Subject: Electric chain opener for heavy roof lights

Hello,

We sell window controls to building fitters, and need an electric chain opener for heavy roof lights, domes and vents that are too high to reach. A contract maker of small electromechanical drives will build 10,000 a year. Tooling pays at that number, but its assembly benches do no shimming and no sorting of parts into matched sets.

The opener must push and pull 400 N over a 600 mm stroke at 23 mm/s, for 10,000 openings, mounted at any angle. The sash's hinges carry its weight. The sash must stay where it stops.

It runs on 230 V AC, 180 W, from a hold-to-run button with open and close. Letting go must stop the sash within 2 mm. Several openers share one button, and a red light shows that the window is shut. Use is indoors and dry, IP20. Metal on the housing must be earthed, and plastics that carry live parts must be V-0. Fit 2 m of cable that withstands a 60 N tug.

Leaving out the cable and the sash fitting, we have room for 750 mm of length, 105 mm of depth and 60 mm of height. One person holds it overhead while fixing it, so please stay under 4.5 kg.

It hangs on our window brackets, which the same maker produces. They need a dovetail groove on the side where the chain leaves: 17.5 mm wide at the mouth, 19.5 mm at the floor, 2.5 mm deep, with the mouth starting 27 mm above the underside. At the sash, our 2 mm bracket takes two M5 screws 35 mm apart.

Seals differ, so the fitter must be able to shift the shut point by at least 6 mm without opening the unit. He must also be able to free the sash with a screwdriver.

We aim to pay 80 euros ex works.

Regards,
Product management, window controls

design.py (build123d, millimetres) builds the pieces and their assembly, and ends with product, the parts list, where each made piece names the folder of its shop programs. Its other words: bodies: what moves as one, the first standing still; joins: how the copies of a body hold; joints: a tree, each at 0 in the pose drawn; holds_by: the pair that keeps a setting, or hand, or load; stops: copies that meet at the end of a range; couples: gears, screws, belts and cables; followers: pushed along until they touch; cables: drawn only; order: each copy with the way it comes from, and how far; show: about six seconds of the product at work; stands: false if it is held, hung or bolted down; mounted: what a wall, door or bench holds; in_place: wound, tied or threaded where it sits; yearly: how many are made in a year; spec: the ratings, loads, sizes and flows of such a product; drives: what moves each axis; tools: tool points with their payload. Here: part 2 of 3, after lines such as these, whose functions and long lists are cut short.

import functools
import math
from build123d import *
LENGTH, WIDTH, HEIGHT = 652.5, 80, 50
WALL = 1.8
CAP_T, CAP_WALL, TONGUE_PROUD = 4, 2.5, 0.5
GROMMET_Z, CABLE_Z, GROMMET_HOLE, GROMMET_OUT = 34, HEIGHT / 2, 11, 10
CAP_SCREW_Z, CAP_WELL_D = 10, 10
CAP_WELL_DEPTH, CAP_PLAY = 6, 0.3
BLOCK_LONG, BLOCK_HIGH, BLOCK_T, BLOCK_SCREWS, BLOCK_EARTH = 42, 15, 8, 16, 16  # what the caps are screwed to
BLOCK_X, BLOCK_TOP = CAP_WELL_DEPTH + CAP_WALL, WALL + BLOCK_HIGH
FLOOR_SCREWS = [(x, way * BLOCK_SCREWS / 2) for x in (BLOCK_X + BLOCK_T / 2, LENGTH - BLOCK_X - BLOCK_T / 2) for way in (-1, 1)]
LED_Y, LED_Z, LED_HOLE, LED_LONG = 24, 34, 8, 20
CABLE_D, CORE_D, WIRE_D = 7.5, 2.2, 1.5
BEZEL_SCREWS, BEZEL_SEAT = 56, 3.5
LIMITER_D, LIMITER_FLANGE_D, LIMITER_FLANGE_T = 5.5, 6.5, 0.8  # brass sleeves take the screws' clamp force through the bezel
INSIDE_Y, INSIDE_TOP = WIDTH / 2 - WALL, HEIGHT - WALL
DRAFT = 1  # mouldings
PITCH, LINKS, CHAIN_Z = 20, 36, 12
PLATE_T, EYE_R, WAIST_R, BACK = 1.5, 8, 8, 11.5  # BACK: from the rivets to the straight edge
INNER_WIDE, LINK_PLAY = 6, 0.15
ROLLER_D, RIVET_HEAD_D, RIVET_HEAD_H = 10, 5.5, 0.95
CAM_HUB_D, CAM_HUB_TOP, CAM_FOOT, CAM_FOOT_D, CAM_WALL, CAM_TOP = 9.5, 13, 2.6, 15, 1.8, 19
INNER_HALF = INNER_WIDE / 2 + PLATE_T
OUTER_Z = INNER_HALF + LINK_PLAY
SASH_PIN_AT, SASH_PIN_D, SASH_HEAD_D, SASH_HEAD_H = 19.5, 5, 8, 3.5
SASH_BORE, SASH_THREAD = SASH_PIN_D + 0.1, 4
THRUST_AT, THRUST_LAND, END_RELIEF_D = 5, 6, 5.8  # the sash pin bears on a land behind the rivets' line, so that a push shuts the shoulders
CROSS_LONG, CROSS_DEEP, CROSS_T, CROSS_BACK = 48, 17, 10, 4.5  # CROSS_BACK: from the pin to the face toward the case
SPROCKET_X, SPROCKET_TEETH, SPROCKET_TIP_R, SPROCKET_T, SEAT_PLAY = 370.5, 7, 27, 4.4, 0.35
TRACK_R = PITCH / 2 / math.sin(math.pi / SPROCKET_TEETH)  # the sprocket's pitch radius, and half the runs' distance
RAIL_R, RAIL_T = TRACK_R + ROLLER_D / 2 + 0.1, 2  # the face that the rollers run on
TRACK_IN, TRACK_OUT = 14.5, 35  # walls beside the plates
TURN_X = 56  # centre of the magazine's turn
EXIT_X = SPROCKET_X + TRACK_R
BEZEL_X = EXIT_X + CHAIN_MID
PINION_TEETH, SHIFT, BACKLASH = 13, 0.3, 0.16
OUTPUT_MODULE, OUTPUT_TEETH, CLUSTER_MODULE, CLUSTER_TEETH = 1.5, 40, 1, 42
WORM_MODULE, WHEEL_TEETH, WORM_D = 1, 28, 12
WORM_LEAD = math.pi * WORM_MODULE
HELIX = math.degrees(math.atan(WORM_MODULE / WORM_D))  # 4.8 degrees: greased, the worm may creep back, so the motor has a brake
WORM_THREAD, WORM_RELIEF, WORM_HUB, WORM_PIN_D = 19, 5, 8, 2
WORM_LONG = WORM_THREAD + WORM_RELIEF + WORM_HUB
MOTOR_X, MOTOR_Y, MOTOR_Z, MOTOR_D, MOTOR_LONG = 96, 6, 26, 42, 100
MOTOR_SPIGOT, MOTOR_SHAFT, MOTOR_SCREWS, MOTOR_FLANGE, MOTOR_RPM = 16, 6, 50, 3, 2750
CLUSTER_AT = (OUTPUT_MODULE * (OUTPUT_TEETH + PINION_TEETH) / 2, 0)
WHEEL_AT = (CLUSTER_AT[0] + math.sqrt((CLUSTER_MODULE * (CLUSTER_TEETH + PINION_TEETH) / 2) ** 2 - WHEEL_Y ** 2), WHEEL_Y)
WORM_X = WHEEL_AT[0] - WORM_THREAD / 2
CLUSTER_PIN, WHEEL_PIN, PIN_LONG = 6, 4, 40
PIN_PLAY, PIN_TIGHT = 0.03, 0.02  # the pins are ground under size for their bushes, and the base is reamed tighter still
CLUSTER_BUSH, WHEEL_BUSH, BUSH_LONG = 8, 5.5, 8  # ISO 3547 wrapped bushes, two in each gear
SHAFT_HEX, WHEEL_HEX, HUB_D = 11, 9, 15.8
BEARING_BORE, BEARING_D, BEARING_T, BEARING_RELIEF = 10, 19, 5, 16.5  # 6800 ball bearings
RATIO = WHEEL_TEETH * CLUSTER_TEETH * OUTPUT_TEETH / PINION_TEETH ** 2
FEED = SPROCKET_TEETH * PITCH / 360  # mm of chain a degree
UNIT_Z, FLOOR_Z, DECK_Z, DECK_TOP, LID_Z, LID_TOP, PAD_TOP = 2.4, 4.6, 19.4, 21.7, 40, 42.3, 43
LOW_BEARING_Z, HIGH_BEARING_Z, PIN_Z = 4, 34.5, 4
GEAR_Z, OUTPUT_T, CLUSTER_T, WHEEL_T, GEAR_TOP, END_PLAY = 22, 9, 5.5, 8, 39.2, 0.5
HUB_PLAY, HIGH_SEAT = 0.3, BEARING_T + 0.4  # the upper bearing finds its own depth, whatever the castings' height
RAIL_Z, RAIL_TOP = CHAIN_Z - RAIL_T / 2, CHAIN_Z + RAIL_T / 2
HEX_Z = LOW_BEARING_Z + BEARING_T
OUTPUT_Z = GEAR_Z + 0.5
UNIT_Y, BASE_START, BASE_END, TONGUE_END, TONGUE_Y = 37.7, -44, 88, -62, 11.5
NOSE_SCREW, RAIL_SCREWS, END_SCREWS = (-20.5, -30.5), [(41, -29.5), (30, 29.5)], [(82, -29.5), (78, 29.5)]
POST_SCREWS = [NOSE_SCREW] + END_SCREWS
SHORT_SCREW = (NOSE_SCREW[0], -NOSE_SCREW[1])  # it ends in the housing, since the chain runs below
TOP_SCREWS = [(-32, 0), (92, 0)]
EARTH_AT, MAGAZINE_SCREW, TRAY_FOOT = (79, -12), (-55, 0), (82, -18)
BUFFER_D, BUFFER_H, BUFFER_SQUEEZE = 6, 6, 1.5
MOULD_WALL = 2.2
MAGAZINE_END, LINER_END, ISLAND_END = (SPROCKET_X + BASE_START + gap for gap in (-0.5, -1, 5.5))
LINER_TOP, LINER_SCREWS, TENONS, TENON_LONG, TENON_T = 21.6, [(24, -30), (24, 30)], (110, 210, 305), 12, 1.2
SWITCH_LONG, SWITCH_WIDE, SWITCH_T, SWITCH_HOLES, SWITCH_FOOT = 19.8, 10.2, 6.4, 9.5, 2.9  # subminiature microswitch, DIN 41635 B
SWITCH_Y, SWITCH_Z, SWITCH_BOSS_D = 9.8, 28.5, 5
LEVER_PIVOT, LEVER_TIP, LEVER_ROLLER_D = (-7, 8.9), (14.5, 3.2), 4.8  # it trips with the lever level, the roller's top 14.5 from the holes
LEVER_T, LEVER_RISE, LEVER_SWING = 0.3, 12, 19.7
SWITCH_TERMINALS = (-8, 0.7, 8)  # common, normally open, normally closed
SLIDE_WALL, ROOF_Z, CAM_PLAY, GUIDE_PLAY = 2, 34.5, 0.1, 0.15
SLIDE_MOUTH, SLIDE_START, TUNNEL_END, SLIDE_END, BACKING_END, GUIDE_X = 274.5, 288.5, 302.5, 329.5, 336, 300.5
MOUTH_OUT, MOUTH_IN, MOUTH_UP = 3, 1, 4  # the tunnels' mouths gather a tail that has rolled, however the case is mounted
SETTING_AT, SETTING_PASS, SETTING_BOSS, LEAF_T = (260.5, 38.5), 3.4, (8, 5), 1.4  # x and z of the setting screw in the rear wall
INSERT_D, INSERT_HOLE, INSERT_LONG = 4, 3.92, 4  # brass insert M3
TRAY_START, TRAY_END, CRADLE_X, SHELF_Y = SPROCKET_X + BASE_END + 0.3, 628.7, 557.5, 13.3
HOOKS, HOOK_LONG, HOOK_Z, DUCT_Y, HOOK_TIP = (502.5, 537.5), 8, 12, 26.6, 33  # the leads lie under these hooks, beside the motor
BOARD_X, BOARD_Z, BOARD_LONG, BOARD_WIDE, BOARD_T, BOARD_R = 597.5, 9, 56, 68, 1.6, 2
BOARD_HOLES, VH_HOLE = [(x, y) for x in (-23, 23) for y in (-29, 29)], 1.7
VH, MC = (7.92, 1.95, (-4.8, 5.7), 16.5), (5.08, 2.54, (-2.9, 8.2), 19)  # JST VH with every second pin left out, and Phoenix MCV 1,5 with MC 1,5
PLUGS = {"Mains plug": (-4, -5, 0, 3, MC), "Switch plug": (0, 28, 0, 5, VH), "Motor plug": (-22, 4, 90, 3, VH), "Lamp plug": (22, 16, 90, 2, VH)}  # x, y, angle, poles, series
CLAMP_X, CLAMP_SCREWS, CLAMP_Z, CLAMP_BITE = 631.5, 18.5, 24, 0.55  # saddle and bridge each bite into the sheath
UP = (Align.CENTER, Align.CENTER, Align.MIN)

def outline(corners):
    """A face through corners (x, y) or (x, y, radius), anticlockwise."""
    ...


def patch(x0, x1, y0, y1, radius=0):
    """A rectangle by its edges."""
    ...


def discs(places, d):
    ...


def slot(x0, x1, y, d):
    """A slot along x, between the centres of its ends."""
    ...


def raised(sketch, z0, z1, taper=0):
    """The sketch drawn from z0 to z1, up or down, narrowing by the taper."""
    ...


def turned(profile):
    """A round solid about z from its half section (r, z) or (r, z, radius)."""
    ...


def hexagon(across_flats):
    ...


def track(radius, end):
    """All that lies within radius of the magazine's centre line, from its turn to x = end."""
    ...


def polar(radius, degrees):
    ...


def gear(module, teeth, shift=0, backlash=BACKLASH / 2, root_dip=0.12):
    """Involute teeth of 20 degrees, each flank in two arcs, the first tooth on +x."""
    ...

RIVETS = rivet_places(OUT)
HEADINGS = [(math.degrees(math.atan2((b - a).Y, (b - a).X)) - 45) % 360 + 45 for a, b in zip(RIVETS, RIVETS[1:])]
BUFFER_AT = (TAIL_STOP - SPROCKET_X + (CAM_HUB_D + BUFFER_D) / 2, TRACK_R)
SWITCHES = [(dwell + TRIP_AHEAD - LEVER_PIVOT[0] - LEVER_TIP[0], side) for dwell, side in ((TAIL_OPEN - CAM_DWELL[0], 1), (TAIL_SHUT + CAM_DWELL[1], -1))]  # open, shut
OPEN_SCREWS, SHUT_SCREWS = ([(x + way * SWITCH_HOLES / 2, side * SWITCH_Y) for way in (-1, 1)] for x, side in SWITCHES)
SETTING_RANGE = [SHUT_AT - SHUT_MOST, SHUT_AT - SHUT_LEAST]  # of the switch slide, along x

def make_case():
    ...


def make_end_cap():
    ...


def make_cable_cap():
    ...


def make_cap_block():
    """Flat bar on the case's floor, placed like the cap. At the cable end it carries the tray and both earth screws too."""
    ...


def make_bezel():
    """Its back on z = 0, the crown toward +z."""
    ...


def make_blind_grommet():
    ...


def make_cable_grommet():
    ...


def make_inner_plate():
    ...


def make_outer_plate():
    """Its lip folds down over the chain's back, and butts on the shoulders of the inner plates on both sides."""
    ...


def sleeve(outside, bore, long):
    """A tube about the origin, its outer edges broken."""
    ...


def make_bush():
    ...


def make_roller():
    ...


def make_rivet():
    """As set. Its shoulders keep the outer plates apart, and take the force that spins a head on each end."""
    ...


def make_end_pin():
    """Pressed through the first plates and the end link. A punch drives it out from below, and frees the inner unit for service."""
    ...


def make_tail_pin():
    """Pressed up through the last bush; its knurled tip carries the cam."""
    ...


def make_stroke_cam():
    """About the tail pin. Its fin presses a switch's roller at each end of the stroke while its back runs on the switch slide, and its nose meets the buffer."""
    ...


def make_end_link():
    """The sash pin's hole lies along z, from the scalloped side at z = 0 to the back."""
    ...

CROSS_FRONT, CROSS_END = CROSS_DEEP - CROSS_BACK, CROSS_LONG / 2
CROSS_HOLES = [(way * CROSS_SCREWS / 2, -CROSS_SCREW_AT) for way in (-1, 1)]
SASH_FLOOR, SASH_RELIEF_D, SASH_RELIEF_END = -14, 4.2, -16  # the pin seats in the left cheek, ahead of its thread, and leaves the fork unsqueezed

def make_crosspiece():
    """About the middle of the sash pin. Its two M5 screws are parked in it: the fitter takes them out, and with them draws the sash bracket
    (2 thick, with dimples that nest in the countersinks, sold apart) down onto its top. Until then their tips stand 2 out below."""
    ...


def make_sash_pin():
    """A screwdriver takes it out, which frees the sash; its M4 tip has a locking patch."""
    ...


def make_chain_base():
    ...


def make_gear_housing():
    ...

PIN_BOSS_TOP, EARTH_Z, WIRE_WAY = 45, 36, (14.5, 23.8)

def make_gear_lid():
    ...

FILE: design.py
RAIL_Y, RAIL_END = TRACK_OUT - 0.2, 47.5
RAIL_CORNERS = [(RAIL_R, -27, 3), (34, -RAIL_Y, 2), (RAIL_END, -RAIL_Y, 2), (RAIL_END, 12, 10), (38, RAIL_Y, 4), (BASE_START, RAIL_Y, 1.5), (BASE_START, RAIL_R, 1.5), (RAIL_R, RAIL_R, RAIL_R)]
RAIL_HOLES = [(CLUSTER_AT, CLUSTER_PIN + 0.1)] + [(at, 4.2) for at in RAIL_SCREWS]


def make_guide_rail():
    """It reaches in between the plates, and keeps the rollers in the sprocket under load."""
    with BuildPart() as rail:
        extrude(outline(RAIL_CORNERS), RAIL_T)
        for at, d in RAIL_HOLES:
            with Locations(at):
                Hole(d / 2)
    return rail.part


def make_buffer():
    with BuildPart() as buffer:
        Cylinder(BUFFER_D / 2, BUFFER_H, align=UP)
    return buffer.part


# ================================================================ Sprocket, gears and shafts
def sprocket_outline():
    """A roller's seat on +x; each flank is the arc that a roller swings about its neighbour's seat."""
    step, seat_r = 360 / SPROCKET_TEETH, ROLLER_D / 2 + SEAT_PLAY
    centre, neighbour = Vector(TRACK_R, 0), polar(TRACK_R, step)
    flank_r = PITCH - seat_r
    foot = centre + (neighbour - centre) * (seat_r / PITCH)
    tip = polar(SPROCKET_TIP_R, step - math.degrees(math.acos((SPROCKET_TIP_R ** 2 + TRACK_R ** 2 - flank_r ** 2) / (2 * SPROCKET_TIP_R * TRACK_R))))
    middle = neighbour + ((foot + tip) / 2 - neighbour).normalized() * flank_r
    with BuildSketch() as sketch:
        with BuildLine():
            for k in range(SPROCKET_TEETH):
                at = lambda point, side=1, turn=0: Vector(point.X, side * point.Y).rotate(Axis.Z, (k + turn) * step)
                ThreePointArc(at(tip, -1), at(middle, -1), at(foot, -1))
                ThreePointArc(at(foot, -1), at(Vector(TRACK_R - seat_r, 0)), at(foot))
                ThreePointArc(at(foot), at(middle), at(tip))
                ThreePointArc(at(tip), at(polar(SPROCKET_TIP_R, step / 2)), at(tip, -1, 1))
        make_face()
    return sketch.sketch


HEX_BORE, PINION_HEX = SHAFT_HEX + 0.05, WHEEL_HEX + 0.03
SPROCKET_FOOT, SPROCKET_HUB = CHAIN_Z - (SPROCKET_T + HUB_PLAY) / 2 - HEX_Z, OUTPUT_Z - HEX_Z
OUTPUT_HUB = HIGH_BEARING_Z - OUTPUT_Z - HUB_PLAY
CLUSTER_LONG = GEAR_TOP - GEAR_Z


def make_sprocket():
    with BuildPart() as sprocket:
        extrude(Plane.XY.offset(SPROCKET_FOOT) * sprocket_outline(), SPROCKET_T)
        Cylinder(HUB_D / 2, SPROCKET_HUB, align=UP)
        extrude(hexagon(HEX_BORE), SPROCKET_HUB, mode=Mode.SUBTRACT)
    return sprocket.part


def output_teeth():
    return gear(OUTPUT_MODULE, OUTPUT_TEETH, -SHIFT)


OUTPUT_WEB, OUTPUT_RIM_D = 4, 48


def make_output_gear():
    with BuildPart() as wheel:
        extrude(output_teeth(), OUTPUT_T)
        add(raised(discs([(0, 0)], OUTPUT_RIM_D), OUTPUT_WEB, OUTPUT_T), mode=Mode.SUBTRACT)
        Cylinder(HUB_D / 2, OUTPUT_HUB, align=UP)
        extrude(hexagon(HEX_BORE), OUTPUT_HUB, mode=Mode.SUBTRACT)
    return wheel.part


def cluster_pinion_teeth():
    return gear(OUTPUT_MODULE, PINION_TEETH, SHIFT)


def cluster_wheel_teeth():
    return gear(CLUSTER_MODULE, CLUSTER_TEETH, -SHIFT)


def worm_pinion_teeth():
    return gear(CLUSTER_MODULE, PINION_TEETH, SHIFT)


def make_cluster_gear():
    with BuildPart() as cluster:
        extrude(cluster_pinion_teeth(), CLUSTER_LONG - CLUSTER_T)
        extrude(Plane.XY.offset(CLUSTER_LONG - CLUSTER_T) * cluster_wheel_teeth(), CLUSTER_T)
        Hole(CLUSTER_BUSH / 2)
    return cluster.part


def make_worm_pinion():
    with BuildPart() as pinion:
        extrude(hexagon(PINION_HEX), WHEEL_T)
        extrude(Plane.XY.offset(WHEEL_T) * worm_pinion_teeth(), CLUSTER_LONG - WHEEL_T)
        Hole(WHEEL_BUSH / 2)
    return pinion.part


WHEEL_BACKLASH = 0.2
WHEEL_TWIST = math.degrees(WHEEL_T * math.tan(math.radians(HELIX)) / (WORM_MODULE * WHEEL_TEETH / 2))


def make_worm_wheel():
    """Right-handed teeth, the first on +x at the underside. At 400 N they carry 79 N; bedded in on the hardened worm, that is 380 MPa, and bronze bears 425."""
    with BuildPart() as wheel:
        add(Solid.extrude_linear_with_rotation(gear(WORM_MODULE, WHEEL_TEETH, 0, WHEEL_BACKLASH, 0.02).face(), (0, 0, 0), (0, 0, WHEEL_T), WHEEL_TWIST))
        extrude(hexagon(WHEEL_HEX), WHEEL_T, mode=Mode.SUBTRACT)
    return wheel.part


WORM_TIP_D, WORM_ROOT_D, WORM_RELIEF_D = WORM_D + 2 * WORM_MODULE, WORM_D - 2.5 * WORM_MODULE, 9.2
WORM_FLANK = math.tan(math.radians(20))
WORM_GAP = WORM_LEAD / 2 - 2.5 * WORM_MODULE * WORM_FLANK  # the groove's width at its root


def make_worm():
    """One right-handed start from z = 0; the groove's middle passes +x there."""
    with BuildPart() as worm:
        add(turned([(MOTOR_SHAFT / 2, 0), (WORM_TIP_D / 2, 0), (WORM_TIP_D / 2, WORM_THREAD), (WORM_RELIEF_D / 2, WORM_THREAD), (WORM_RELIEF_D / 2, WORM_THREAD + WORM_RELIEF),
                    (WORM_D / 2, WORM_THREAD + WORM_RELIEF), (WORM_D / 2, WORM_LONG), (MOTOR_SHAFT / 2, WORM_LONG)]))
        root, top = WORM_ROOT_D / 2, WORM_TIP_D / 2 + 0.2
        wide = WORM_GAP / 2 + (top - root) * WORM_FLANK
        section = Plane.XZ * outline([(root, -WORM_GAP / 2), (top, -wide), (top, wide), (root, WORM_GAP / 2)])
        turn = Solid.sweep(section.face(), Edge.make_helix(WORM_LEAD, WORM_LEAD, WORM_D / 2), is_frenet=True)
        for k in range(-1, round(WORM_THREAD / WORM_LEAD) + 1):
            add(Pos(0, 0, k * WORM_LEAD) * turn, mode=Mode.SUBTRACT)
        with Locations(Plane.YZ * Pos(0, WORM_LONG - WORM_HUB / 2)):
            Hole(WORM_PIN_D / 2)
    return worm.part


JOURNAL_D, JOURNAL_CHAMFER, SHAFT_LONG = BEARING_BORE + 0.01, 0.5, HIGH_BEARING_Z + BEARING_T - LOW_BEARING_Z


def make_output_shaft():
    with BuildPart() as shaft:
        Cylinder(JOURNAL_D / 2, SHAFT_LONG, align=UP)
        chamfer(shaft.edges().filter_by(GeomType.CIRCLE), JOURNAL_CHAMFER)
        extrude(Plane.XY.offset(BEARING_T) * hexagon(SHAFT_HEX), SHAFT_LONG - 2 * BEARING_T)
    return shaft.part


def gear_pin_profile(d):
    return [(0, 0), (d / 2 - 0.4, 0), (d / 2, 0.7), (d / 2, PIN_LONG - 0.7), (d / 2 - 0.4, PIN_LONG), (0, PIN_LONG)]


def make_cluster_pin():
    return turned(gear_pin_profile(CLUSTER_PIN - PIN_PLAY))


def make_wheel_pin():
    return turned(gear_pin_profile(WHEEL_PIN - PIN_PLAY))


# ================================================================ Magazine, switch slide and electrics tray
LINER_OUT, LINER_EAR_Z = UNIT_Y - 0.1, RAIL_Z
MAGAZINE_START = TURN_X - LINER_OUT
SWITCH_SEAT, SWITCH_PILOT = SWITCH_Z - SWITCH_T / 2, 1.8


def tenon_patches(play, growth=0):
    return [patch(x - TENON_LONG / 2 - growth, x + TENON_LONG / 2 + growth, side * (TRACK_OUT + 0.1 - play), side * (TRACK_OUT + 0.1 + TENON_T + play)) for x in TENONS for side in (-1, 1)]


def make_magazine():
    """The floor under both runs, and the hollow island between them that carries the open switch and guides the switch slide."""
    screw, guides = [(SPROCKET_X + MAGAZINE_SCREW[0], 0)], [(GUIDE_X, SWITCH_Y), *OPEN_SCREWS]
    with BuildPart() as magazine:
        add(raised(outline([(MAGAZINE_START, -LINER_OUT, 3), (MAGAZINE_END, -LINER_OUT), (MAGAZINE_END, LINER_OUT), (MAGAZINE_START, LINER_OUT, 3)]), UNIT_Z, FLOOR_Z))
        add(raised(track(TRACK_IN, ISLAND_END), FLOOR_Z, DECK_Z, DRAFT))  # its end stands on the chain base
        add(raised(track(TRACK_IN - MOULD_WALL, ISLAND_END - MOULD_WALL), FLOOR_Z, DECK_Z - MOULD_WALL, DRAFT), mode=Mode.SUBTRACT)
        add(raised(track(TRACK_IN - MOULD_WALL, MAGAZINE_END), UNIT_Z, FLOOR_Z), mode=Mode.SUBTRACT)
        for x in range(90, 280, 45):  # ribs across the island
            add(raised(patch(x - 0.8, x + 0.8, 1 - TRACK_IN, TRACK_IN - 1), DECK_Z - 1, 8, DRAFT))
        add(raised(discs(screw, 6.8), DECK_Z - 1, FLOOR_Z, DRAFT))
        add(raised(discs(screw, 2.5), FLOOR_Z, DECK_Z - MOULD_WALL, DRAFT / 2), mode=Mode.SUBTRACT)
        add(raised(discs(guides, SWITCH_BOSS_D), DECK_Z, SWITCH_SEAT, DRAFT))
        add(raised(discs(guides, SWITCH_PILOT), SWITCH_SEAT, DECK_Z - MOULD_WALL, DRAFT / 2), mode=Mode.SUBTRACT)
        add(raised(discs(LINER_SCREWS, 6.4), FLOOR_Z, LINER_EAR_Z, DRAFT))
        add(raised(discs(LINER_SCREWS, 2.3), LINER_EAR_Z, UNIT_Z, DRAFT / 2), mode=Mode.SUBTRACT)
        for mortise in tenon_patches(0.1, 0.8):  # they keep the liner's legs from spreading, and let it grow with heat
            add(raised(mortise, UNIT_Z, FLOOR_Z), mode=Mode.SUBTRACT)
    return magazine.part


def make_magazine_liner():
    """A hairpin wall whose rib carries on from the guide rail, and leads the rollers round the turn."""
    with BuildPart() as liner:
        for z in (FLOOR_Z, LINER_TOP):
            add(raised(track(LINER_OUT, LINER_END + 1), RAIL_Z, z, DRAFT / 2))
        for z, start in ((FLOOR_Z, RAIL_Z), (LINER_TOP, RAIL_TOP)):
            add(raised(track(TRACK_OUT + 0.1, LINER_END + 5), z, start, DRAFT / 2), mode=Mode.SUBTRACT)
        add(raised(track(RAIL_R, LINER_END + 5), RAIL_Z, RAIL_TOP), mode=Mode.SUBTRACT)
        add(raised(patch(LINER_END, LINER_END + 5, -WIDTH / 2, WIDTH / 2), RAIL_Z, LINER_TOP), mode=Mode.SUBTRACT)
        add(raised(patch(LINER_END, LINER_END + 5, -WIDTH / 2, WIDTH / 2), 0, RAIL_Z), mode=Mode.SUBTRACT)
        with BuildSketch(Plane.XY.offset(LINER_EAR_Z)):
            for x, y in LINER_SCREWS:
                add(patch(x - 4.5, x + 16, y - 4.5, y + 4.5, 4))
            add(track(LINER_OUT - 1, LINER_END), mode=Mode.SUBTRACT)
            add(discs(LINER_SCREWS, 3.2), mode=Mode.SUBTRACT)
        extrude(amount=RAIL_T)
        for tenon in tenon_patches(0):
            add(raised(tenon, FLOOR_Z, UNIT_Z + 0.1))
    return liner.part


KERB_Y, BACKING_Y = (TRACK_R + way * (CAM_HUB_D / 2 + CAM_PLAY) for way in (-1, 1))  # the cam runs between these faces
SLIDE_FLOOR, ROOF_TOP, FLANGE_Y = DECK_Z + SLIDE_WALL, ROOF_Z + SLIDE_WALL, BACKING_Y + SLIDE_WALL + MOUTH_OUT


def sided(corners, side):
    """An outline on the rear side, or its mirror image on the front."""
    return outline([(x, side * y, *radius) for x, y, *radius in corners][::side])


def slide_well():
    """The room over the slide's floor, between and beyond the two tunnels."""
    inside, beyond = KERB_Y - SLIDE_WALL, KERB_Y + 1
    half = [(SLIDE_START + SLIDE_WALL, inside, 1), (TUNNEL_END, inside, 0.8), (TUNNEL_END, beyond), (SLIDE_END + 1, beyond)]
    return outline([(x, -y, *radius) for x, y, *radius in half] + half[::-1])


def make_switch_slide():
    """It carries the shut switch, and backs and roofs the cam at both switches. It slides on the island, under the open switch,
    and a screw through the case's rear wall clamps it where the window seals."""
    (x, z), (wide, deep), (back, ahead) = SETTING_AT, SETTING_BOSS, SETTING_RANGE
    outer, inner, leaf = BACKING_Y + SLIDE_WALL, KERB_Y - SLIDE_WALL, INSIDE_Y - 0.4
    with BuildPart() as slide:
        add(raised(patch(SLIDE_START, SLIDE_END, -KERB_Y, KERB_Y), ROOF_Z, DECK_Z, DRAFT / 2))
        for side in (-1, 1):
            kerb = [(SLIDE_MOUTH, inner - MOUTH_IN, 0.5), (SLIDE_START, inner), (SLIDE_START + 1, inner), (SLIDE_START + 1, KERB_Y), (SLIDE_START, KERB_Y), (SLIDE_MOUTH, KERB_Y - MOUTH_IN, 0.5)]
            backing = [(SLIDE_MOUTH, BACKING_Y + MOUTH_OUT, 0.5), (SLIDE_START, BACKING_Y), (BACKING_END, BACKING_Y, 0.5), (BACKING_END, outer, 0.5), (SLIDE_START, outer), (SLIDE_MOUTH, FLANGE_Y, 0.5)]
            roof = [(SLIDE_MOUTH, inner - MOUTH_IN), (SLIDE_START, inner), (TUNNEL_END, inner), (TUNNEL_END, BACKING_Y, 2), (BACKING_END, BACKING_Y), (BACKING_END, FLANGE_Y, 2), (SLIDE_MOUTH, FLANGE_Y)]
            add([raised(sided(wall, side), ROOF_Z, DECK_Z, DRAFT / 2) for wall in (kerb, backing)])
            add(raised(sided(roof, side), ROOF_Z, ROOF_TOP))
        extrude(Plane.XZ * outline([(SLIDE_MOUTH, DECK_Z), (SLIDE_START, DECK_Z), (SLIDE_MOUTH, DECK_Z + MOUTH_UP)]), WIDTH / 2, both=True, mode=Mode.SUBTRACT)
        add(raised(slide_well(), ROOF_Z, SLIDE_FLOOR, DRAFT / 2), mode=Mode.SUBTRACT)
        # The cross wall runs under the case's ceiling, and the keeper under the open switch
        add(raised(patch(SLIDE_START, SLIDE_START + SLIDE_WALL, -FLANGE_Y, FLANGE_Y), ROOF_Z, INSIDE_TOP - 0.4, DRAFT / 2))
        add(raised(patch(TUNNEL_END + 6, SLIDE_END - 1, inner - 2.6, inner - 1), SLIDE_FLOOR, SWITCH_SEAT - 0.2, DRAFT / 2))
        add(raised(patch(TUNNEL_END + 2, SLIDE_END - 1, -0.8, 0.8), SLIDE_FLOOR, SWITCH_Z + SWITCH_T / 2, DRAFT / 2))  # a barrier between the switches' terminals
        add(raised(discs(SHUT_SCREWS, SWITCH_BOSS_D), SLIDE_FLOOR, SWITCH_SEAT, DRAFT))
        add(raised(discs(SHUT_SCREWS, SWITCH_PILOT), SWITCH_SEAT, DECK_Z, DRAFT / 2), mode=Mode.SUBTRACT)
        for start, end in ((GUIDE_X - ahead + GUIDE_PLAY, GUIDE_X - back - GUIDE_PLAY), (OPEN_SCREWS[0][0] - ahead, SLIDE_END)):  # the first slot's ends are the stops
            add(raised(slot(start, end, SWITCH_Y, SWITCH_BOSS_D + 2 * GUIDE_PLAY), DECK_Z, SLIDE_FLOOR), mode=Mode.SUBTRACT)
        # A leaf lets the screw draw the insert against the wall without pulling the slide askew
        arm = [(x, leaf - LEAF_T), (SLIDE_START, leaf - LEAF_T, 1), (SLIDE_START, FLANGE_Y - 1), (SLIDE_START + SLIDE_WALL, FLANGE_Y - 1), (SLIDE_START + SLIDE_WALL, leaf, 2), (x, leaf)]
        add(raised(outline(arm), ROOF_Z, z + wide / 2 - 0.5, DRAFT / 2))
        add(raised(patch(x - wide / 2, x + wide / 2, INSIDE_Y - deep, INSIDE_Y, 1.2), ROOF_Z, z + wide / 2, DRAFT / 2))
        with Locations(Plane.XZ.offset(-INSIDE_Y) * Pos(x, z)):
            Cylinder(INSERT_HOLE / 2, deep, align=UP, mode=Mode.SUBTRACT)
    return slide.part


BOARD_SCREWS = [(BOARD_X + x, y) for x, y in BOARD_HOLES]
CLAMP_HOLES = [(CLAMP_X, way * CLAMP_SCREWS / 2) for way in (-1, 1)]


SHELF_END, SHELF_TOP, PILOT = LENGTH - BLOCK_X - 0.3, BLOCK_TOP + MOULD_WALL, 2.55


def hook_cores():
    """The room under each hook, and the window in the floor below it."""
    return [raised(patch(x - HOOK_LONG / 2 - 0.4, x + HOOK_LONG / 2 + 0.4, side * DUCT_Y, side * (HOOK_TIP + 0.4)), UNIT_Z, HOOK_Z, DRAFT) for x in HOOKS for side in (-1, 1)]


def make_electrics_tray():
    """Screwed to the chain base, so that the whole inner unit is wired and tried before the case slides over it.
    It insulates the board from the case, and its shelf leads a pull on the cable into the cap block."""
    inside, walls, foot = LINER_OUT - MOULD_WALL, SPROCKET_X + MOTOR_X + 2, (SPROCKET_X + TRAY_FOOT[0], TRAY_FOOT[1])
    with BuildPart() as tray:
        add(raised(patch(TRAY_START, TRAY_END, -LINER_OUT, LINER_OUT, 3), UNIT_Z, FLOOR_Z))
        add(raised(patch(walls + 4, CRADLE_X - 6, MOTOR_Y - 14, MOTOR_Y + 14, 5), UNIT_Z, FLOOR_Z), mode=Mode.SUBTRACT)  # the motor sheds its heat to the case
        add(raised(outline([(walls, -LINER_OUT, 0.8), (TRAY_END, -LINER_OUT, 3), (TRAY_END, LINER_OUT, 3), (walls, LINER_OUT, 0.8), (walls, inside, 0.8),
                            (TRAY_END - MOULD_WALL, inside, 0.8), (TRAY_END - MOULD_WALL, -inside, 0.8), (walls, -inside, 0.8)]), FLOOR_Z, LINER_TOP, DRAFT))
        add(raised(patch(foot[0] - 5.5, TRAY_START + 3, foot[1] - 6, foot[1] + 12, 2.5), FLOOR_Z, FLOOR_Z + MOULD_WALL, DRAFT))  # the tongue lies on the base's floor
        add(raised(discs([foot], 6.8), FLOOR_Z, DECK_Z - 2, DRAFT))
        add(raised(discs([foot], 2.5), FLOOR_Z, DECK_Z - 4, DRAFT / 2), mode=Mode.SUBTRACT)
        for x in HOOKS:
            for side in (-1, 1):
                add(raised(patch(x - HOOK_LONG / 2, x + HOOK_LONG / 2, side * (DUCT_Y - 1.8), side * HOOK_TIP), FLOOR_Z, HOOK_Z + 2, DRAFT))
        add(hook_cores(), mode=Mode.SUBTRACT)
        add(raised(patch(CRADLE_X - 1, CRADLE_X + 1, -DUCT_Y, DUCT_Y), FLOOR_Z, 15, DRAFT))  # it catches the motor's tail in a knock
        with Locations(Plane.YZ.offset(CRADLE_X) * Pos(MOTOR_Y, MOTOR_Z)):
            Cylinder(MOTOR_Z - FLOOR_Z - 0.1, 4, mode=Mode.SUBTRACT)
        add(raised(discs(BOARD_SCREWS, 6.4), FLOOR_Z, BOARD_Z, DRAFT))
        add(raised(discs(BOARD_SCREWS, PILOT), BOARD_Z, UNIT_Z, DRAFT / 2), mode=Mode.SUBTRACT)
        add(raised(discs([(BOARD_X - 2.4, 3)], 3), FLOOR_Z, BOARD_Z, DRAFT))  # a post under the plugs
        add(raised(patch(TRAY_END - 3, TRAY_END + 1, -4.5, 4.5), LINER_TOP, SHELF_TOP), mode=Mode.SUBTRACT)  # the cable's way
        # The shelf, with a rib along each edge, and the cable's saddle between two bosses
        extrude(Plane.XZ * outline([(TRAY_END - 1, UNIT_Z), (TRAY_END, UNIT_Z), (TRAY_END + 0.3, BLOCK_TOP), (SHELF_END, BLOCK_TOP), (SHELF_END, SHELF_TOP), (TRAY_END - 1, SHELF_TOP)]), SHELF_Y, both=True)
        for side in (-1, 1):
            add(raised(patch(TRAY_END - 1, SHELF_END, side * (SHELF_Y - 2), side * SHELF_Y), SHELF_TOP, CLAMP_Z - 0.5, DRAFT))
        for x, y in FLOOR_SCREWS[2:]:  # slots, since the case's holes place the block
            add(raised(slot(x - 0.5, x + 0.5, y, 3.4), BLOCK_TOP, SHELF_TOP), mode=Mode.SUBTRACT)
        add(raised(discs(CLAMP_HOLES, 7), SHELF_TOP, CLAMP_Z, DRAFT / 2))
        add(raised(patch(CLAMP_X - 1.2, CLAMP_X + 1.2, 2.5 - CLAMP_SCREWS / 2, CLAMP_SCREWS / 2 - 2.5), SHELF_TOP, CLAMP_Z, DRAFT / 2))
        add(raised(discs(CLAMP_HOLES, PILOT), CLAMP_Z, BLOCK_TOP, DRAFT / 2), mode=Mode.SUBTRACT)
        with Locations(Plane.YZ.offset(CLAMP_X) * Pos(0, CABLE_Z + CLAMP_BITE)):
            Cylinder(CABLE_D / 2, 8, mode=Mode.SUBTRACT)
    return tray.part


CLAMP_T, CLAMP_ARCH, CLAMP_WIDE, CLAMP_LONG = 3, 2.8, 7, CLAMP_SCREWS + 7.4


def make_cable_clamp():
    """A bridge over the cable, which lies along x; its feet stand on z = 0."""
    cable_z = CABLE_Z - CLAMP_BITE - CLAMP_Z
    with BuildPart() as clamp:
        with BuildSketch(Plane.YZ):
            with Locations((0, cable_z)):
                Circle(CABLE_D / 2 + CLAMP_ARCH)
                Circle(CABLE_D / 2, mode=Mode.SUBTRACT)
            Rectangle(CABLE_D, cable_z, align=(Align.CENTER, Align.MIN), mode=Mode.SUBTRACT)
            Rectangle(30, 30, align=(Align.CENTER, Align.MAX), mode=Mode.SUBTRACT)
        extrude(amount=CLAMP_WIDE / 2, both=True)
        for way in (-1, 1):
            add(raised(patch(-CLAMP_WIDE / 2, CLAMP_WIDE / 2, way * (CABLE_D / 2 + 0.5), way * CLAMP_LONG / 2), 0, CLAMP_T))
        add(raised(discs([(0, y) for _, y in CLAMP_HOLES], 3.2), 0, CLAMP_T), mode=Mode.SUBTRACT)
    return clamp.part


def make_board():
    with BuildPart() as board:
        with BuildSketch():
            RectangleRounded(BOARD_LONG, BOARD_WIDE, BOARD_R)
            add(discs(BOARD_HOLES, 3.2), mode=Mode.SUBTRACT)
            for x, y, turn, poles, series in PLUGS.values():
                if series == VH:
                    with Locations(Location((x, y), turn)), GridLocations(series[0], 0, poles, 1):
                        Circle(VH_HOLE / 2, mode=Mode.SUBTRACT)
        extrude(amount=BOARD_T)
    return board.part


# ================================================================ Bought parts
ROTOR_D, ROTOR_FROM, ROTOR_TO = 22, 14, 80


def make_motor_stator():
    """Its flange's face is z = 0, and its shaft points to -z."""
    r, bore = MOTOR_D / 2, MOTOR_SHAFT / 2 + 0.05
    with BuildPart() as stator:
        add(turned([(bore, -4), (MOTOR_SPIGOT / 2 - 0.5, -4), (MOTOR_SPIGOT / 2 - 0.02, -3.5), (MOTOR_SPIGOT / 2 - 0.02, 0), (r - 0.5, 0), (r - 0.5, 12), (r, 12), (r, MOTOR_LONG - 10), (r - 0.5, MOTOR_LONG - 10),
                    (r - 0.5, MOTOR_LONG, 2), (0, MOTOR_LONG), (0, MOTOR_LONG - 3), (bore, MOTOR_LONG - 3), (bore, ROTOR_TO + 0.2), (ROTOR_D / 2 + 0.3, ROTOR_TO + 0.2), (ROTOR_D / 2 + 0.3, ROTOR_FROM - 0.2), (bore, ROTOR_FROM - 0.2)]))
        with BuildSketch():
            SlotCenterToCenter(MOTOR_SCREWS, 8.4)
            Circle(MOTOR_SPIGOT / 2, mode=Mode.SUBTRACT)
            with GridLocations(MOTOR_SCREWS, 0, 2, 1):
                Circle(2.15, mode=Mode.SUBTRACT)
        extrude(amount=MOTOR_FLANGE)
    return stator.part


def make_motor_rotor():
    """Its shaft is 6 f7: the worm slides on and turns by hand until the cross holes meet, and the spring pin drives it."""
    r, tip = MOTOR_SHAFT / 2 - 0.01, WORM_X - MOTOR_X
    with BuildPart() as rotor:
        add(turned([(0, tip), (r - 0.5, tip), (r, tip + 0.5), (r, ROTOR_FROM), (ROTOR_D / 2, ROTOR_FROM), (ROTOR_D / 2, ROTOR_TO), (r, ROTOR_TO), (r, MOTOR_LONG - 4), (0, MOTOR_LONG - 4)]))
        with Locations(Plane.YZ * Pos(0, tip + WORM_LONG - WORM_HUB / 2)):
            Hole(WORM_PIN_D / 2)
    return rotor.part


def make_bearing_inner_ring():
    return turned([(BEARING_BORE / 2, 0), (6.45, 0), (6.45, BEARING_T), (BEARING_BORE / 2, BEARING_T)])


def make_bearing_outer_ring():
    return turned([(6.5, 0.3), (8, 0.3), (8, 0), (BEARING_D / 2, 0), (BEARING_D / 2, BEARING_T), (8, BEARING_T), (8, BEARING_T - 0.3), (6.5, BEARING_T - 0.3)])


def make_limit_switch():
    """About the middle of its two holes, with the lever's side toward +y."""
    with BuildPart() as switch:
        with BuildSketch():
            add(patch(-SWITCH_LONG / 2, SWITCH_LONG / 2, -SWITCH_FOOT, SWITCH_WIDE - SWITCH_FOOT, 0.5))
            with GridLocations(SWITCH_HOLES, 0, 2, 1):
                Circle(2.35 / 2, mode=Mode.SUBTRACT)
        extrude(amount=SWITCH_T / 2, both=True)
        with Locations(*[(x, -4.4, 0) for x in SWITCH_TERMINALS]):
            Box(0.5, 3.6, 2.4)
        with Locations(LEVER_PIVOT):
            Cylinder(0.4, 5)
            with Locations((0, -0.6, 2.2), (0, -0.6, -2.2)):
                Box(2, 2.6, 0.6)
    return switch.part


def make_switch_lever():
    """About its pivot, along x, with its roller."""
    with BuildPart() as lever:
        with BuildSketch():
            Circle(0.8)
            add(patch(0, LEVER_TIP[0] + 1, 0.8 - LEVER_T, 0.8))
            add(patch(LEVER_TIP[0] - 1, LEVER_TIP[0] + 1, 0.8, LEVER_TIP[1] + 1))
            Circle(0.45, mode=Mode.SUBTRACT)
        extrude(amount=1.8, both=True)
        with Locations(LEVER_TIP):
            Cylinder(LEVER_ROLLER_D / 2, 3.2)
    return lever.part


def plug(name):
    """A keyed header with its plug in it, the latch toward +y and the wires from above."""
    *_, poles, (pitch, end, (back, latch), high) = PLUGS[name]
    half = (poles - 1) * pitch / 2 + end
    with BuildPart() as pair:
        add(raised(patch(-half, half, back, 4), 0, high))
        add(raised(patch(-half, half, 4, latch), high - 9, high))
        with Locations((0, 0, high)):
            with GridLocations(pitch, 0, poles, 1):
                Hole(1.4, 3)
    return pair.part


def make_led():
    """An insulated signal lamp with its dropper inside. Its collar lies on the panel at z = 0, and its barbs catch behind it."""
    r = LED_HOLE / 2
    return turned([(0, -LED_LONG), (r - 0.6, -LED_LONG), (r - 0.6, -CAP_WALL - 4), (r + 0.5, -CAP_WALL), (r - 0.05, -CAP_WALL), (r - 0.05, 0), (r + 1, 0), (r + 1, 2, 1.5), (0, 2)])


def make_bezel_sleeve():
    """A flanged compression limiter; it stands on the case at z = 0."""
    neck = BEZEL_SEAT - LIMITER_FLANGE_T
    return turned([(1.6, 0), (LIMITER_D / 2, 0), (LIMITER_D / 2, neck), (LIMITER_FLANGE_D / 2, neck), (LIMITER_FLANGE_D / 2, BEZEL_SEAT), (1.6, BEZEL_SEAT)])


def make_slide_insert():
    return turned([(1.5, -INSERT_LONG), (INSERT_D / 2, -INSERT_LONG), (INSERT_D / 2, 0), (1.5, 0)])


LUG_T, LUG_REACH, WASHER_T = 0.8, 13, 0.5


def make_earth_lug():
    with BuildPart() as lug:
        with BuildSketch():
            Circle(4)
            add(patch(0, 8, -1.8, 1.8))
            Circle(2.15, mode=Mode.SUBTRACT)
        extrude(amount=LUG_T)
        with Locations(Plane.YZ.offset(7) * Pos(0, 1.8)):
            Cylinder(1.8, LUG_REACH - 7, align=UP)
    return lug.part


def cross_recess(across, top, deep):
    with BuildPart() as recess:
        for turn in (45, 135):
            extrude(Plane.XZ.rotated((0, 0, turn)) * outline([(-across / 2, top), (-across / 8, top - deep), (across / 8, top - deep), (across / 2, top)]), across / 10, both=True)
    return recess.part


def shank(d, long, pointed):
    return [(0, -long), (0.1 * d, -long), (d / 2, 0.8 * d - long)] if pointed else [(0, -long), (0.39 * d, -long), (d / 2, 0.12 * d - long)]


def pan_screw(d, long, head_d, head_h, pointed=False):
    with BuildPart() as screw:
        add(turned([*shank(d, long, pointed), (d / 2, 0), (head_d / 2, 0), (head_d / 2, head_h, 0.55 * head_h), (0, head_h)]))
        add(cross_recess(d, head_h, 0.6 * head_h), mode=Mode.SUBTRACT)
    return screw.part


def countersunk_screw(d, long, head_d, pointed=False):
    with BuildPart() as screw:
        add(turned([*shank(d, long, pointed), (d / 2, (d - head_d) / 2 - 0.2), (head_d / 2, -0.2), (head_d / 2, 0), (0, 0)]))
        add(cross_recess(d, 0, d / 2), mode=Mode.SUBTRACT)
    return screw.part


def cap_screw(long):
    """M4, with a hexagon socket."""
    with BuildPart() as screw:
        add(turned([*shank(4, long, False), (2, 0), (3.5, 0), (3.5, 3.6), (3.15, 4), (0, 4)]))
        add(raised(hexagon(3), 1.8, 4), mode=Mode.SUBTRACT)
    return screw.part


def washer(bore, d):
    with BuildPart() as ring:
        Cylinder(d / 2, WASHER_T, align=UP)
        Hole(bore / 2)
    return ring.part

def wrapped_bush(bore, seat):
    """As pressed in."""
    return sleeve(seat + 0.025, bore, BUSH_LONG)


def make_worm_pin():
    return sleeve(WORM_PIN_D + 0.04, 1.2, WORM_D)


# ================================================================ Where things stand
def in_box(at, z, turn=0):
    return Location((SPROCKET_X + at[0], at[1], z), (0, 0, turn))


def facing(origin, z_dir, x_dir=(0, 1, 0)):
    return Plane(origin=origin, x_dir=x_dir, z_dir=z_dir).location


def link(k, z=0):
    """At joint k of the chain, x toward the next."""
    return Location((RIVETS[k].X, RIVETS[k].Y, CHAIN_Z + z), (0, 0, HEADINGS[min(k, LINKS - 1)]))


def meshed(turn, teeth, at, other_teeth, other_at):
    """The turn at which the other gear's gap takes this gear's tooth."""
    toward = math.degrees(math.atan2(other_at[1] - at[1], other_at[0] - at[0]))
    return toward + 180 + 180 / other_teeth - (turn - toward) * teeth / other_teeth


SEATED = next(k for k, place in enumerate(RIVETS) if place.Y > 0)  # the joint that lies in the sprocket
SPROCKET_TURN = math.degrees(math.atan2(RIVETS[SEATED].Y, RIVETS[SEATED].X - SPROCKET_X))
CLUSTER_TURN = meshed(SPROCKET_TURN, OUTPUT_TEETH, (0, 0), PINION_TEETH, CLUSTER_AT)
WHEEL_TURN = meshed(CLUSTER_TURN, CLUSTER_TEETH, CLUSTER_AT, PINION_TEETH, WHEEL_AT)
TOOTH_X = math.radians(90 - WHEEL_TURN - WHEEL_TWIST / 2) * WORM_MODULE * WHEEL_TEETH / 2  # a tooth of the wheel, along the worm
WORM_TURN = 180 - 360 * (WORM_THREAD / 2 + TOOTH_X) / WORM_LEAD
MOTOR_PLACE = facing((SPROCKET_X + MOTOR_X, MOTOR_Y, MOTOR_Z), (1, 0, 0))
WORM_PLACE = MOTOR_PLACE * Location((0, 0, WORM_X - MOTOR_X), (0, 0, WORM_TURN))
FREE_END, CABLE_END = facing((0, 0, 0), (1, 0, 0)), facing((LENGTH, 0, 0), (-1, 0, 0), (0, -1, 0))
BEZEL_PLACE = facing((BEZEL_X, -WIDTH / 2, CHAIN_Z), (0, -1, 0), (1, 0, 0))
SASH_AT = (BEZEL_X, RIVETS[0].Y - SASH_PIN_AT, CHAIN_Z)
THRUST_POINT = (EXIT_X + THRUST_AT, *SASH_AT[1:])
SWITCH_PLACES = [Location((x, side * SWITCH_Y, SWITCH_Z), (90 - 90 * side, 0, 0)) for x, side in SWITCHES]
PLUG_PLACES = {name: Location((BOARD_X + x, y, BOARD_Z + BOARD_T), (0, 0, turn)) for name, (x, y, turn, *_) in PLUGS.items()}
BUSH_HEIGHTS = (GEAR_Z + BUSH_LONG / 2 + 0.2, GEAR_TOP - BUSH_LONG / 2 - 0.2)
OVER = Rot(180, 0, 0)
LUG_PLACES = [in_box(EARTH_AT, PAD_TOP, -25), *(CABLE_END * Location((way * BLOCK_EARTH, CAP_SCREW_Z, BLOCK_X), (0, 0, 90)) * OVER for way in (1, -1))]
SETTING_PLACE = facing((SETTING_AT[0], WIDTH / 2, SETTING_AT[1]), (0, 1, 0), (1, 0, 0))

if __name__ == "__main__":
    inner_plate, outer_plate, bush, roller, rivet = make_inner_plate(), make_outer_plate(), make_bush(), make_roller(), make_rivet()
    inner_ring, outer_ring, switch, lever = make_bearing_inner_ring(), make_bearing_outer_ring(), make_limit_switch(), make_switch_lever()
    block, limiter, lug, lock_washer = make_cap_block(), make_bezel_sleeve(), make_earth_lug(), washer(4.3, 8)
    cluster_bush, wheel_bush = wrapped_bush(CLUSTER_PIN, CLUSTER_BUSH), wrapped_bush(WHEEL_PIN, WHEEL_BUSH)
    lid_screw, rail_screw, short_screw = cap_screw(30), cap_screw(40), cap_screw(10)
    case_screw, cross_screw, magazine_screw = countersunk_screw(3, 8, 5.6), countersunk_screw(5, 12, 9.2), countersunk_screw(3, 12, 5.6, True)
    bezel_screw, tray_screw, end_screw, earth_screw = pan_screw(3, 12, 5.6, 2.4), pan_screw(3, 8, 5.6, 2.4), pan_screw(4, 10, 8, 3.1), pan_screw(4, 8, 8, 3.1)
    switch_screw, tapping_screw, board_screw = pan_screw(2.2, 12, 4.2, 1.8, True), pan_screw(2.9, 9.5, 5.5, 2.4, True), pan_screw(3, 8, 5.7, 2.5, True)
    assembly = Compound(children=[
        Location() * make_case(),  # Case-1
        FREE_END * make_end_cap(),  # End cap-1
        CABLE_END * make_cable_cap(),  # Cable cap-1
        FREE_END * Pos(0, GROMMET_Z) * OVER * make_blind_grommet(),  # Blind grommet-1
        CABLE_END * Pos(0, CABLE_Z) * OVER * make_cable_grommet(),  # Cable grommet-1
        CABLE_END * Pos(-LED_Y, LED_Z) * OVER * make_led(),  # LED-1
        *[end * Pos(0, CAP_SCREW_Z, CAP_WELL_DEPTH) * OVER * end_screw for end in (FREE_END, CABLE_END)],  # Cap screw
        *[end * block for end in (FREE_END, CABLE_END)],  # Cap block
        *[place * case_screw for place in [in_box(at, HEIGHT) for at in TOP_SCREWS] + [Pos(x, y) * OVER for x, y in FLOOR_SCREWS]],  # Case screw
        BEZEL_PLACE * make_bezel(),  # Bezel-1
        *[BEZEL_PLACE * Pos(way * BEZEL_SCREWS / 2, 0) * limiter for way in (-1, 1)],  # Bezel sleeve
        *[BEZEL_PLACE * Pos(way * BEZEL_SCREWS / 2, 0, BEZEL_SEAT) * bezel_screw for way in (-1, 1)],  # Bezel screw
        in_box((0, 0), 0) * make_chain_base(),  # Chain base-1
        in_box((0, 0), 0) * make_gear_housing(),  # Gear housing-1
        in_box((0, 0), 0) * make_gear_lid(),  # Gear lid-1
        in_box((0, 0), RAIL_Z) * make_guide_rail(),  # Guide rail-1
        in_box(BUFFER_AT, DECK_TOP) * make_buffer(),  # Buffer-1
        *[in_box(at, PAD_TOP) * lid_screw for at in POST_SCREWS],  # Lid screw
        *[in_box(at, PAD_TOP) * rail_screw for at in RAIL_SCREWS],  # Rail screw
        in_box(CLUSTER_AT, PIN_Z) * make_cluster_pin(),  # Cluster pin-1
        in_box(WHEEL_AT, PIN_Z) * make_wheel_pin(),  # Wheel pin-1
        *[in_box((0, 0), z) * outer_ring for z in (LOW_BEARING_Z, HIGH_BEARING_Z)],  # Bearing outer ring
        *[in_box((0, 0), z) * inner_ring for z in (LOW_BEARING_Z, HIGH_BEARING_Z)],  # Bearing inner ring
        in_box((0, 0), LOW_BEARING_Z, SPROCKET_TURN) * make_output_shaft(),  # Output shaft-1
        in_box((0, 0), HEX_Z, SPROCKET_TURN) * make_sprocket(),  # Sprocket-1
        in_box((0, 0), OUTPUT_Z, SPROCKET_TURN) * make_output_gear(),  # Output gear-1
        in_box(CLUSTER_AT, GEAR_Z, CLUSTER_TURN) * make_cluster_gear(),  # Cluster gear-1
        in_box(WHEEL_AT, GEAR_Z, WHEEL_TURN) * make_worm_pinion(),  # Worm pinion-1
        in_box(WHEEL_AT, GEAR_Z, WHEEL_TURN) * make_worm_wheel(),  # Worm wheel-1
        *[in_box(CLUSTER_AT, z) * cluster_bush for z in BUSH_HEIGHTS],  # Cluster bush
        *[in_box(WHEEL_AT, z) * wheel_bush for z in BUSH_HEIGHTS],  # Wheel bush
        WORM_PLACE * make_worm(),  # Worm-1
        WORM_PLACE * Location((0, 0, WORM_LONG - WORM_HUB / 2), (0, 90, 0)) * make_worm_pin(),  # Worm pin-1
        MOTOR_PLACE * make_motor_stator(),  # Motor stator-1
        MOTOR_PLACE * Rot(0, 0, WORM_TURN) * make_motor_rotor(),  # Motor rotor-1
        *[place * short_screw for place in [MOTOR_PLACE * Pos(way * MOTOR_SCREWS / 2, 0, MOTOR_FLANGE) for way in (-1, 1)] + [in_box(SHORT_SCREW, PAD_TOP)]],  # Short screw
        Location() * make_magazine(),  # Magazine-1
        Location() * make_magazine_liner(),  # Magazine liner-1
        *[in_box(at, UNIT_Z) * OVER * magazine_screw for at in (MAGAZINE_SCREW, TRAY_FOOT)],  # Magazine screw
        Location() * make_switch_slide(),  # Switch slide-1
        SETTING_PLACE * Pos(0, 0, -WALL) * make_slide_insert(),  # Slide insert-1
        SETTING_PLACE * washer(3.2, 7),  # Setting washer-1
        SETTING_PLACE * Pos(0, 0, WASHER_T) * pan_screw(3, 6, 5.6, 2.4),  # Setting screw-1
        *[Pos(x, y, z) * tapping_screw for places, z in ((LINER_SCREWS, LINER_EAR_Z + RAIL_T), (CLAMP_HOLES, CLAMP_Z + CLAMP_T)) for x, y in places],  # Tapping screw
        *[place * switch for place in SWITCH_PLACES],  # Limit switch
        *[place * Location(LEVER_PIVOT, LEVER_RISE) * lever for place in SWITCH_PLACES],  # Switch lever
        *[Pos(x, y, SWITCH_Z + SWITCH_T / 2) * switch_screw for x, y in OPEN_SCREWS + SHUT_SCREWS],  # Switch screw
        Location() * make_electrics_tray(),  # Electrics tray-1
        *[Pos(x, y, SHELF_TOP) * tray_screw for x, y in FLOOR_SCREWS[2:]],  # Tray screw
        Pos(CLAMP_X, 0, CLAMP_Z) * make_cable_clamp(),  # Cable clamp-1
        Pos(BOARD_X, 0, BOARD_Z) * make_board(),  # Board-1
        *[Pos(x, y, BOARD_Z + BOARD_T) * board_screw for x, y in BOARD_SCREWS],  # Board screw
        PLUG_PLACES["Mains plug"] * plug("Mains plug"),  # Mains plug-1
        PLUG_PLACES["Switch plug"] * plug("Switch plug"),  # Switch plug-1
        PLUG_PLACES["Motor plug"] * plug("Motor plug"),  # Motor plug-1
        PLUG_PLACES["Lamp plug"] * plug("Lamp plug"),  # Lamp plug-1
        *[place * lug for place in LUG_PLACES],  # Earth lug
        *[place * Pos(0, 0, LUG_T) * lock_washer for place in LUG_PLACES],  # Lock washer
        *[place * Pos(0, 0, LUG_T + WASHER_T) * earth_screw for place in LUG_PLACES],  # Earth screw
        *[place * outer_plate for k in range(0, LINKS, 2) for place in (link(k, -OUTER_Z) * Location((PITCH, 0, 0), (0, 180, 0)), link(k, OUTER_Z))],  # Outer plate
        *[link(k, z) * inner_plate for k in range(1, LINKS, 2) for z in (-INNER_HALF, INNER_WIDE / 2)],  # Inner plate
        *[link(k) * bush for k in range(1, LINKS + 1)],  # Bush
        *[link(k) * roller for k in range(1, LINKS + 1)],  # Roller
        *[link(k) * rivet for k in range(1, LINKS)],  # Rivet
        link(0) * make_end_pin(),  # End pin-1
        link(LINKS) * make_tail_pin(),  # Tail pin-1
        link(LINKS) * make_stroke_cam(),  # Stroke cam-1
        facing((EXIT_X - EYE_R, SASH_AT[1], CHAIN_Z), (1, 0, 0)) * make_end_link(),  # End link-1
        Location(SASH_AT) * make_crosspiece(),  # Crosspiece-1
        facing(SASH_AT, (1, 0, 0)) * make_sash_pin(),  # Sash pin-1
        *[Location(SASH_AT) * Pos(x, y, CROSS_T / 2) * cross_screw for x, y in CROSS_HOLES],  # Crosspiece screw
    ])


# ================================================================ The product
def copies(name, count, first=1, step=1):
    return [f"{name}-{k}" for k in range(first, count + 1, step)]


def made(material, finish, name, **more):
    return {name: {"folder": name.lower().replace(" ", "_"), "material": material, "finish": finish, **more}}


def male(d, pitch, start, end):
    return [{"male": True, "d": d, "pitch": pitch, "from": [0, 0, start], "to": [0, 0, end]}]


def link_parts(k):
    """Plates, and rivets or bushes, of the link that follows joint k."""
    if k % 2 == 0:
        return [f"Outer plate-{k + 1}", f"Outer plate-{k + 2}"], [f"Rivet-{k}" if k else "End pin-1", f"Rivet-{k + 1}"]
    return [f"Inner plate-{k}", f"Inner plate-{k + 1}"], [f"Bush-{k}", f"Bush-{k + 1}"]


def hinge(name, on, at, axis=(0, 0, 1), **more):
    return {"name": name, "type": "hinge", "on": on, "moves": name, "at": list(at), "axis": list(axis), **more}


def wire(d, colour, *points, start_on="case"):
    """A lead through points (x, y, z, way); its first two may lie on another body."""
    return {"d": d, "finish": colour + " plastic", "through": [["case" if k > 1 else start_on, list(point[:3]), list(point[3])] for k, point in enumerate(points)]}


def pole(name, k):
    """The mouth of a plug's pole, counted from 0."""
    *_, poles, (pitch, _, _, high) = PLUGS[name]
    return (PLUG_PLACES[name] * Pos((k - (poles - 1) / 2) * pitch, 0, high - 1)).position


def put(what, way, travel, **more):
    return {"put": [what] if isinstance(what, str) else what, "from": list(way), "travel": travel, **more}


ABOVE, BELOW, FRONT, REAR, LEFT, RIGHT = (0, 0, 1), (0, 0, -1), (0, -1, 0), (0, 1, 0), (-1, 0, 0), (1, 0, 0)
MOTOR = "capacitor motor 230 V AC 0.8 A 29 W 2750 rpm, reversible, with spring brake 0.1 N m, ball bearings and thermal cut-out 110 C, 42 x 100"
SWITCH = "subminiature microswitch 250 V 5 A, changeover, with roller lever"
STEEL, STAINLESS, BLACK = "zinc steel", "stainless steel", "#2b2b2e plastic"
SPEED = MOTOR_RPM / 60 / RATIO * 360 * FEED  # 23 mm/s
FORCE, MOTOR_FORCE = 400, 440


MOTOR_FACE, MOTOR_TAIL, SHEATH_END = SPROCKET_X + MOTOR_X, SPROCKET_X + MOTOR_X + MOTOR_LONG, CLAMP_X - 7
DUCT_MID, DUCT_Z = (DUCT_Y + HOOK_TIP) / 2, (FLOOR_Z + HOOK_Z) / 2


def switch_wire(k, switch, terminal, colour):
    """From a terminal up in a bow that lets the slide move, between the gear lid's ribs, under the tray's rear hooks, and into pole k of its plug."""
    x, y, _ = (SWITCH_PLACES[switch] * Pos(SWITCH_TERMINALS[terminal], -5)).position
    lane, high, mouth = sum(WIRE_WAY) / 2 + WIRE_D * (k - 2), LID_TOP + 2, pole("Switch plug", k)
    duct, layer = DUCT_MID + 0.8 * (k - 2), 1.4 * (k % 2)
    return wire(WIRE_D, colour, (x, y, SWITCH_Z + 1, ABOVE), (x, y, SWITCH_Z + 10, ABOVE), (x + 10, (y + lane) / 2, high + 0.4 * k, (1, 0.8, 0)), (SPROCKET_X - 16, lane, high, RIGHT),
                (MOTOR_FACE - 22, lane, high, RIGHT), (MOTOR_FACE + 4, lane + 3, high + 0.6 + layer, (1, 0.4, 0)), (MOTOR_FACE + 17 + layer, duct, MOTOR_Z + 2, BELOW),
                (HOOKS[0] - HOOK_LONG / 2, duct, DUCT_Z + layer, RIGHT), (HOOKS[1] + HOOK_LONG, duct, DUCT_Z + layer, RIGHT), (MOTOR_TAIL - 2 - 1.4 * k, duct, MOTOR_Z - 4, ABOVE),
                (MOTOR_TAIL + 8, duct, mouth.Z + 7 + 1.7 * k, RIGHT), (*mouth, BELOW), start_on="switch slide" if switch else "case")


def motor_lead(k, colour):
    """Out of the motor's tail, and down into pole k of its plug."""
    return wire(WIRE_D, colour, (MOTOR_TAIL, MOTOR_Y + 4 * (k - 1), MOTOR_Z + 11, RIGHT), (*pole("Motor plug", k), BELOW))


def mains_core(k, colour, y, z):
    """From its place in the sheath, over a bow, and down into pole k of the mains plug."""
    mouth, bow = pole("Mains plug", k), 13.5 - 2.6 * k
    return wire(CORE_D, colour, (SHEATH_END, y, CABLE_Z + z, (-1, y / 3, 0.5 + z / 4)), (*(mouth + (bow, 0, bow)), LEFT), (*mouth, BELOW))


EARTH = "#7fb61e"
LID_LUG, BOND_LUG, CORD_LUG = ((place * Pos(LUG_REACH, 0, 1.8)).position for place in LUG_PLACES)

product = {
    "name": "Chain window actuator, 230 V, 400 N, 600 mm stroke",
    "yearly": 10000,
    "pieces": {
        **made("aluminium 6063-T6", "anodised aluminium", "Case"),
        **made("PC-ABS V0", BLACK, "End cap"),
        **made("PC-ABS V0", BLACK, "Cable cap"),
        **made("aluminium 6063-T6", "aluminium", "Cap block"),
        **made("acetal (POM)", BLACK, "Bezel"),
        **made("aluminium A380", "aluminium", "Chain base"),
        **made("aluminium A380", "aluminium", "Gear housing"),
        **made("aluminium A380", "aluminium", "Gear lid"),
        **made("steel C45", "blackened steel", "Guide rail"),
        **made("rubber NBR", "black rubber", "Buffer"),
        **made("steel C45", "steel", "Output shaft"),
        **made("sintered steel", "steel", "Sprocket"),
        **made("sintered steel", "steel", "Output gear"),
        **made("sintered steel", "steel", "Cluster gear"),
        **made("sintered steel", "steel", "Worm pinion"),
        **made("phosphor bronze", "bronze", "Worm wheel"),
        **made("free-cutting steel 11SMnPb30", "steel", "Worm"),
        **made("bearing steel 100Cr6", "steel", "Cluster pin"),
        **made("bearing steel 100Cr6", "steel", "Wheel pin"),
        **made("PC-ABS V0", "grey plastic", "Magazine"),
        **made("PBT-GF30 V0", "black plastic", "Switch slide"),
        **made("acetal (POM)", "white plastic", "Magazine liner"),
        **made("PBT-GF30 V0", "grey plastic", "Electrics tray"),
        **made("PA6-GF30 V0", "black plastic", "Cable clamp"),
        **made("FR4", "green plastic", "Board"),
        **made("stainless steel 304", STAINLESS, "Outer plate"),
        **made("stainless steel 304", STAINLESS, "Inner plate"),
        **made("stainless steel 420", STAINLESS, "Bush"),
        **made("stainless steel 420", STAINLESS, "Roller"),
        **made("stainless steel 304", STAINLESS, "Rivet", set=True),
        **made("stainless steel 304", STAINLESS, "End pin"),
        **made("stainless steel 304", STAINLESS, "Tail pin"),
        **made("acetal (POM)", "white plastic", "Stroke cam"),
        **made("sintered stainless steel", STAINLESS, "End link"),
        **made("sintered stainless steel", STAINLESS, "Crosspiece", threads=[{"male": False, "d": SASH_THREAD, "pitch": 0.7, "from": [-CROSS_END, 0, 0], "to": [SASH_RELIEF_END, 0, 0]}]),
        **made("stainless steel 304", STAINLESS, "Sash pin", threads=male(SASH_THREAD, 0.7, SASH_RELIEF_END, -CROSS_END)),
        "Motor stator": {"bought": MOTOR, "finish": STEEL, "material": "steel", "grams": 680},
        "Motor rotor": {"bought": MOTOR, "finish": "steel", "material": "steel", "grams": 200},
        "Bearing outer ring": {"bought": "BEARING 6800"},
        "Bearing inner ring": {"bought": "BEARING 6800"},
        "Limit switch": {"bought": SWITCH, "finish": "black plastic", "material": "PBT-GF30 V0", "grams": 1.6},
        "Switch lever": {"bought": SWITCH, "finish": STAINLESS, "material": "stainless steel", "grams": 0.3},
        "LED": {"bought": "red LED signal lamp 230 V AC 3 mA, double insulated, snap-in for an 8 hole, with leads", "finish": "red plastic", "material": "PC V0", "grams": 2},
        # Each is a header, which alone is soldered, and the plug that pulls out of it
        "Mains plug": {"bought": "header MCV 1,5/3-G-5,08 and screw plug MC 1,5/3-ST-5,08, keyed, 250 V 8 A", "finish": "green plastic", "material": "PA6 V0", "grams": 4},
        **{name: {"bought": f"JST VH header and latching plug, {poles} poles at 7.92 pitch, keyed, 250 V 10 A", "finish": "white plastic", "material": "PA6 V0", "grams": poles}
           for name, (*_, poles, series) in PLUGS.items() if series == VH},
        "Earth lug": {"bought": "crimp ring terminal M4 for an earth core", "finish": "tin", "material": "copper", "grams": 1},
        "Blind grommet": {"bought": "blind snap-in grommet for an 11 hole", "finish": "black rubber", "material": "rubber EPDM", "grams": 1.3},
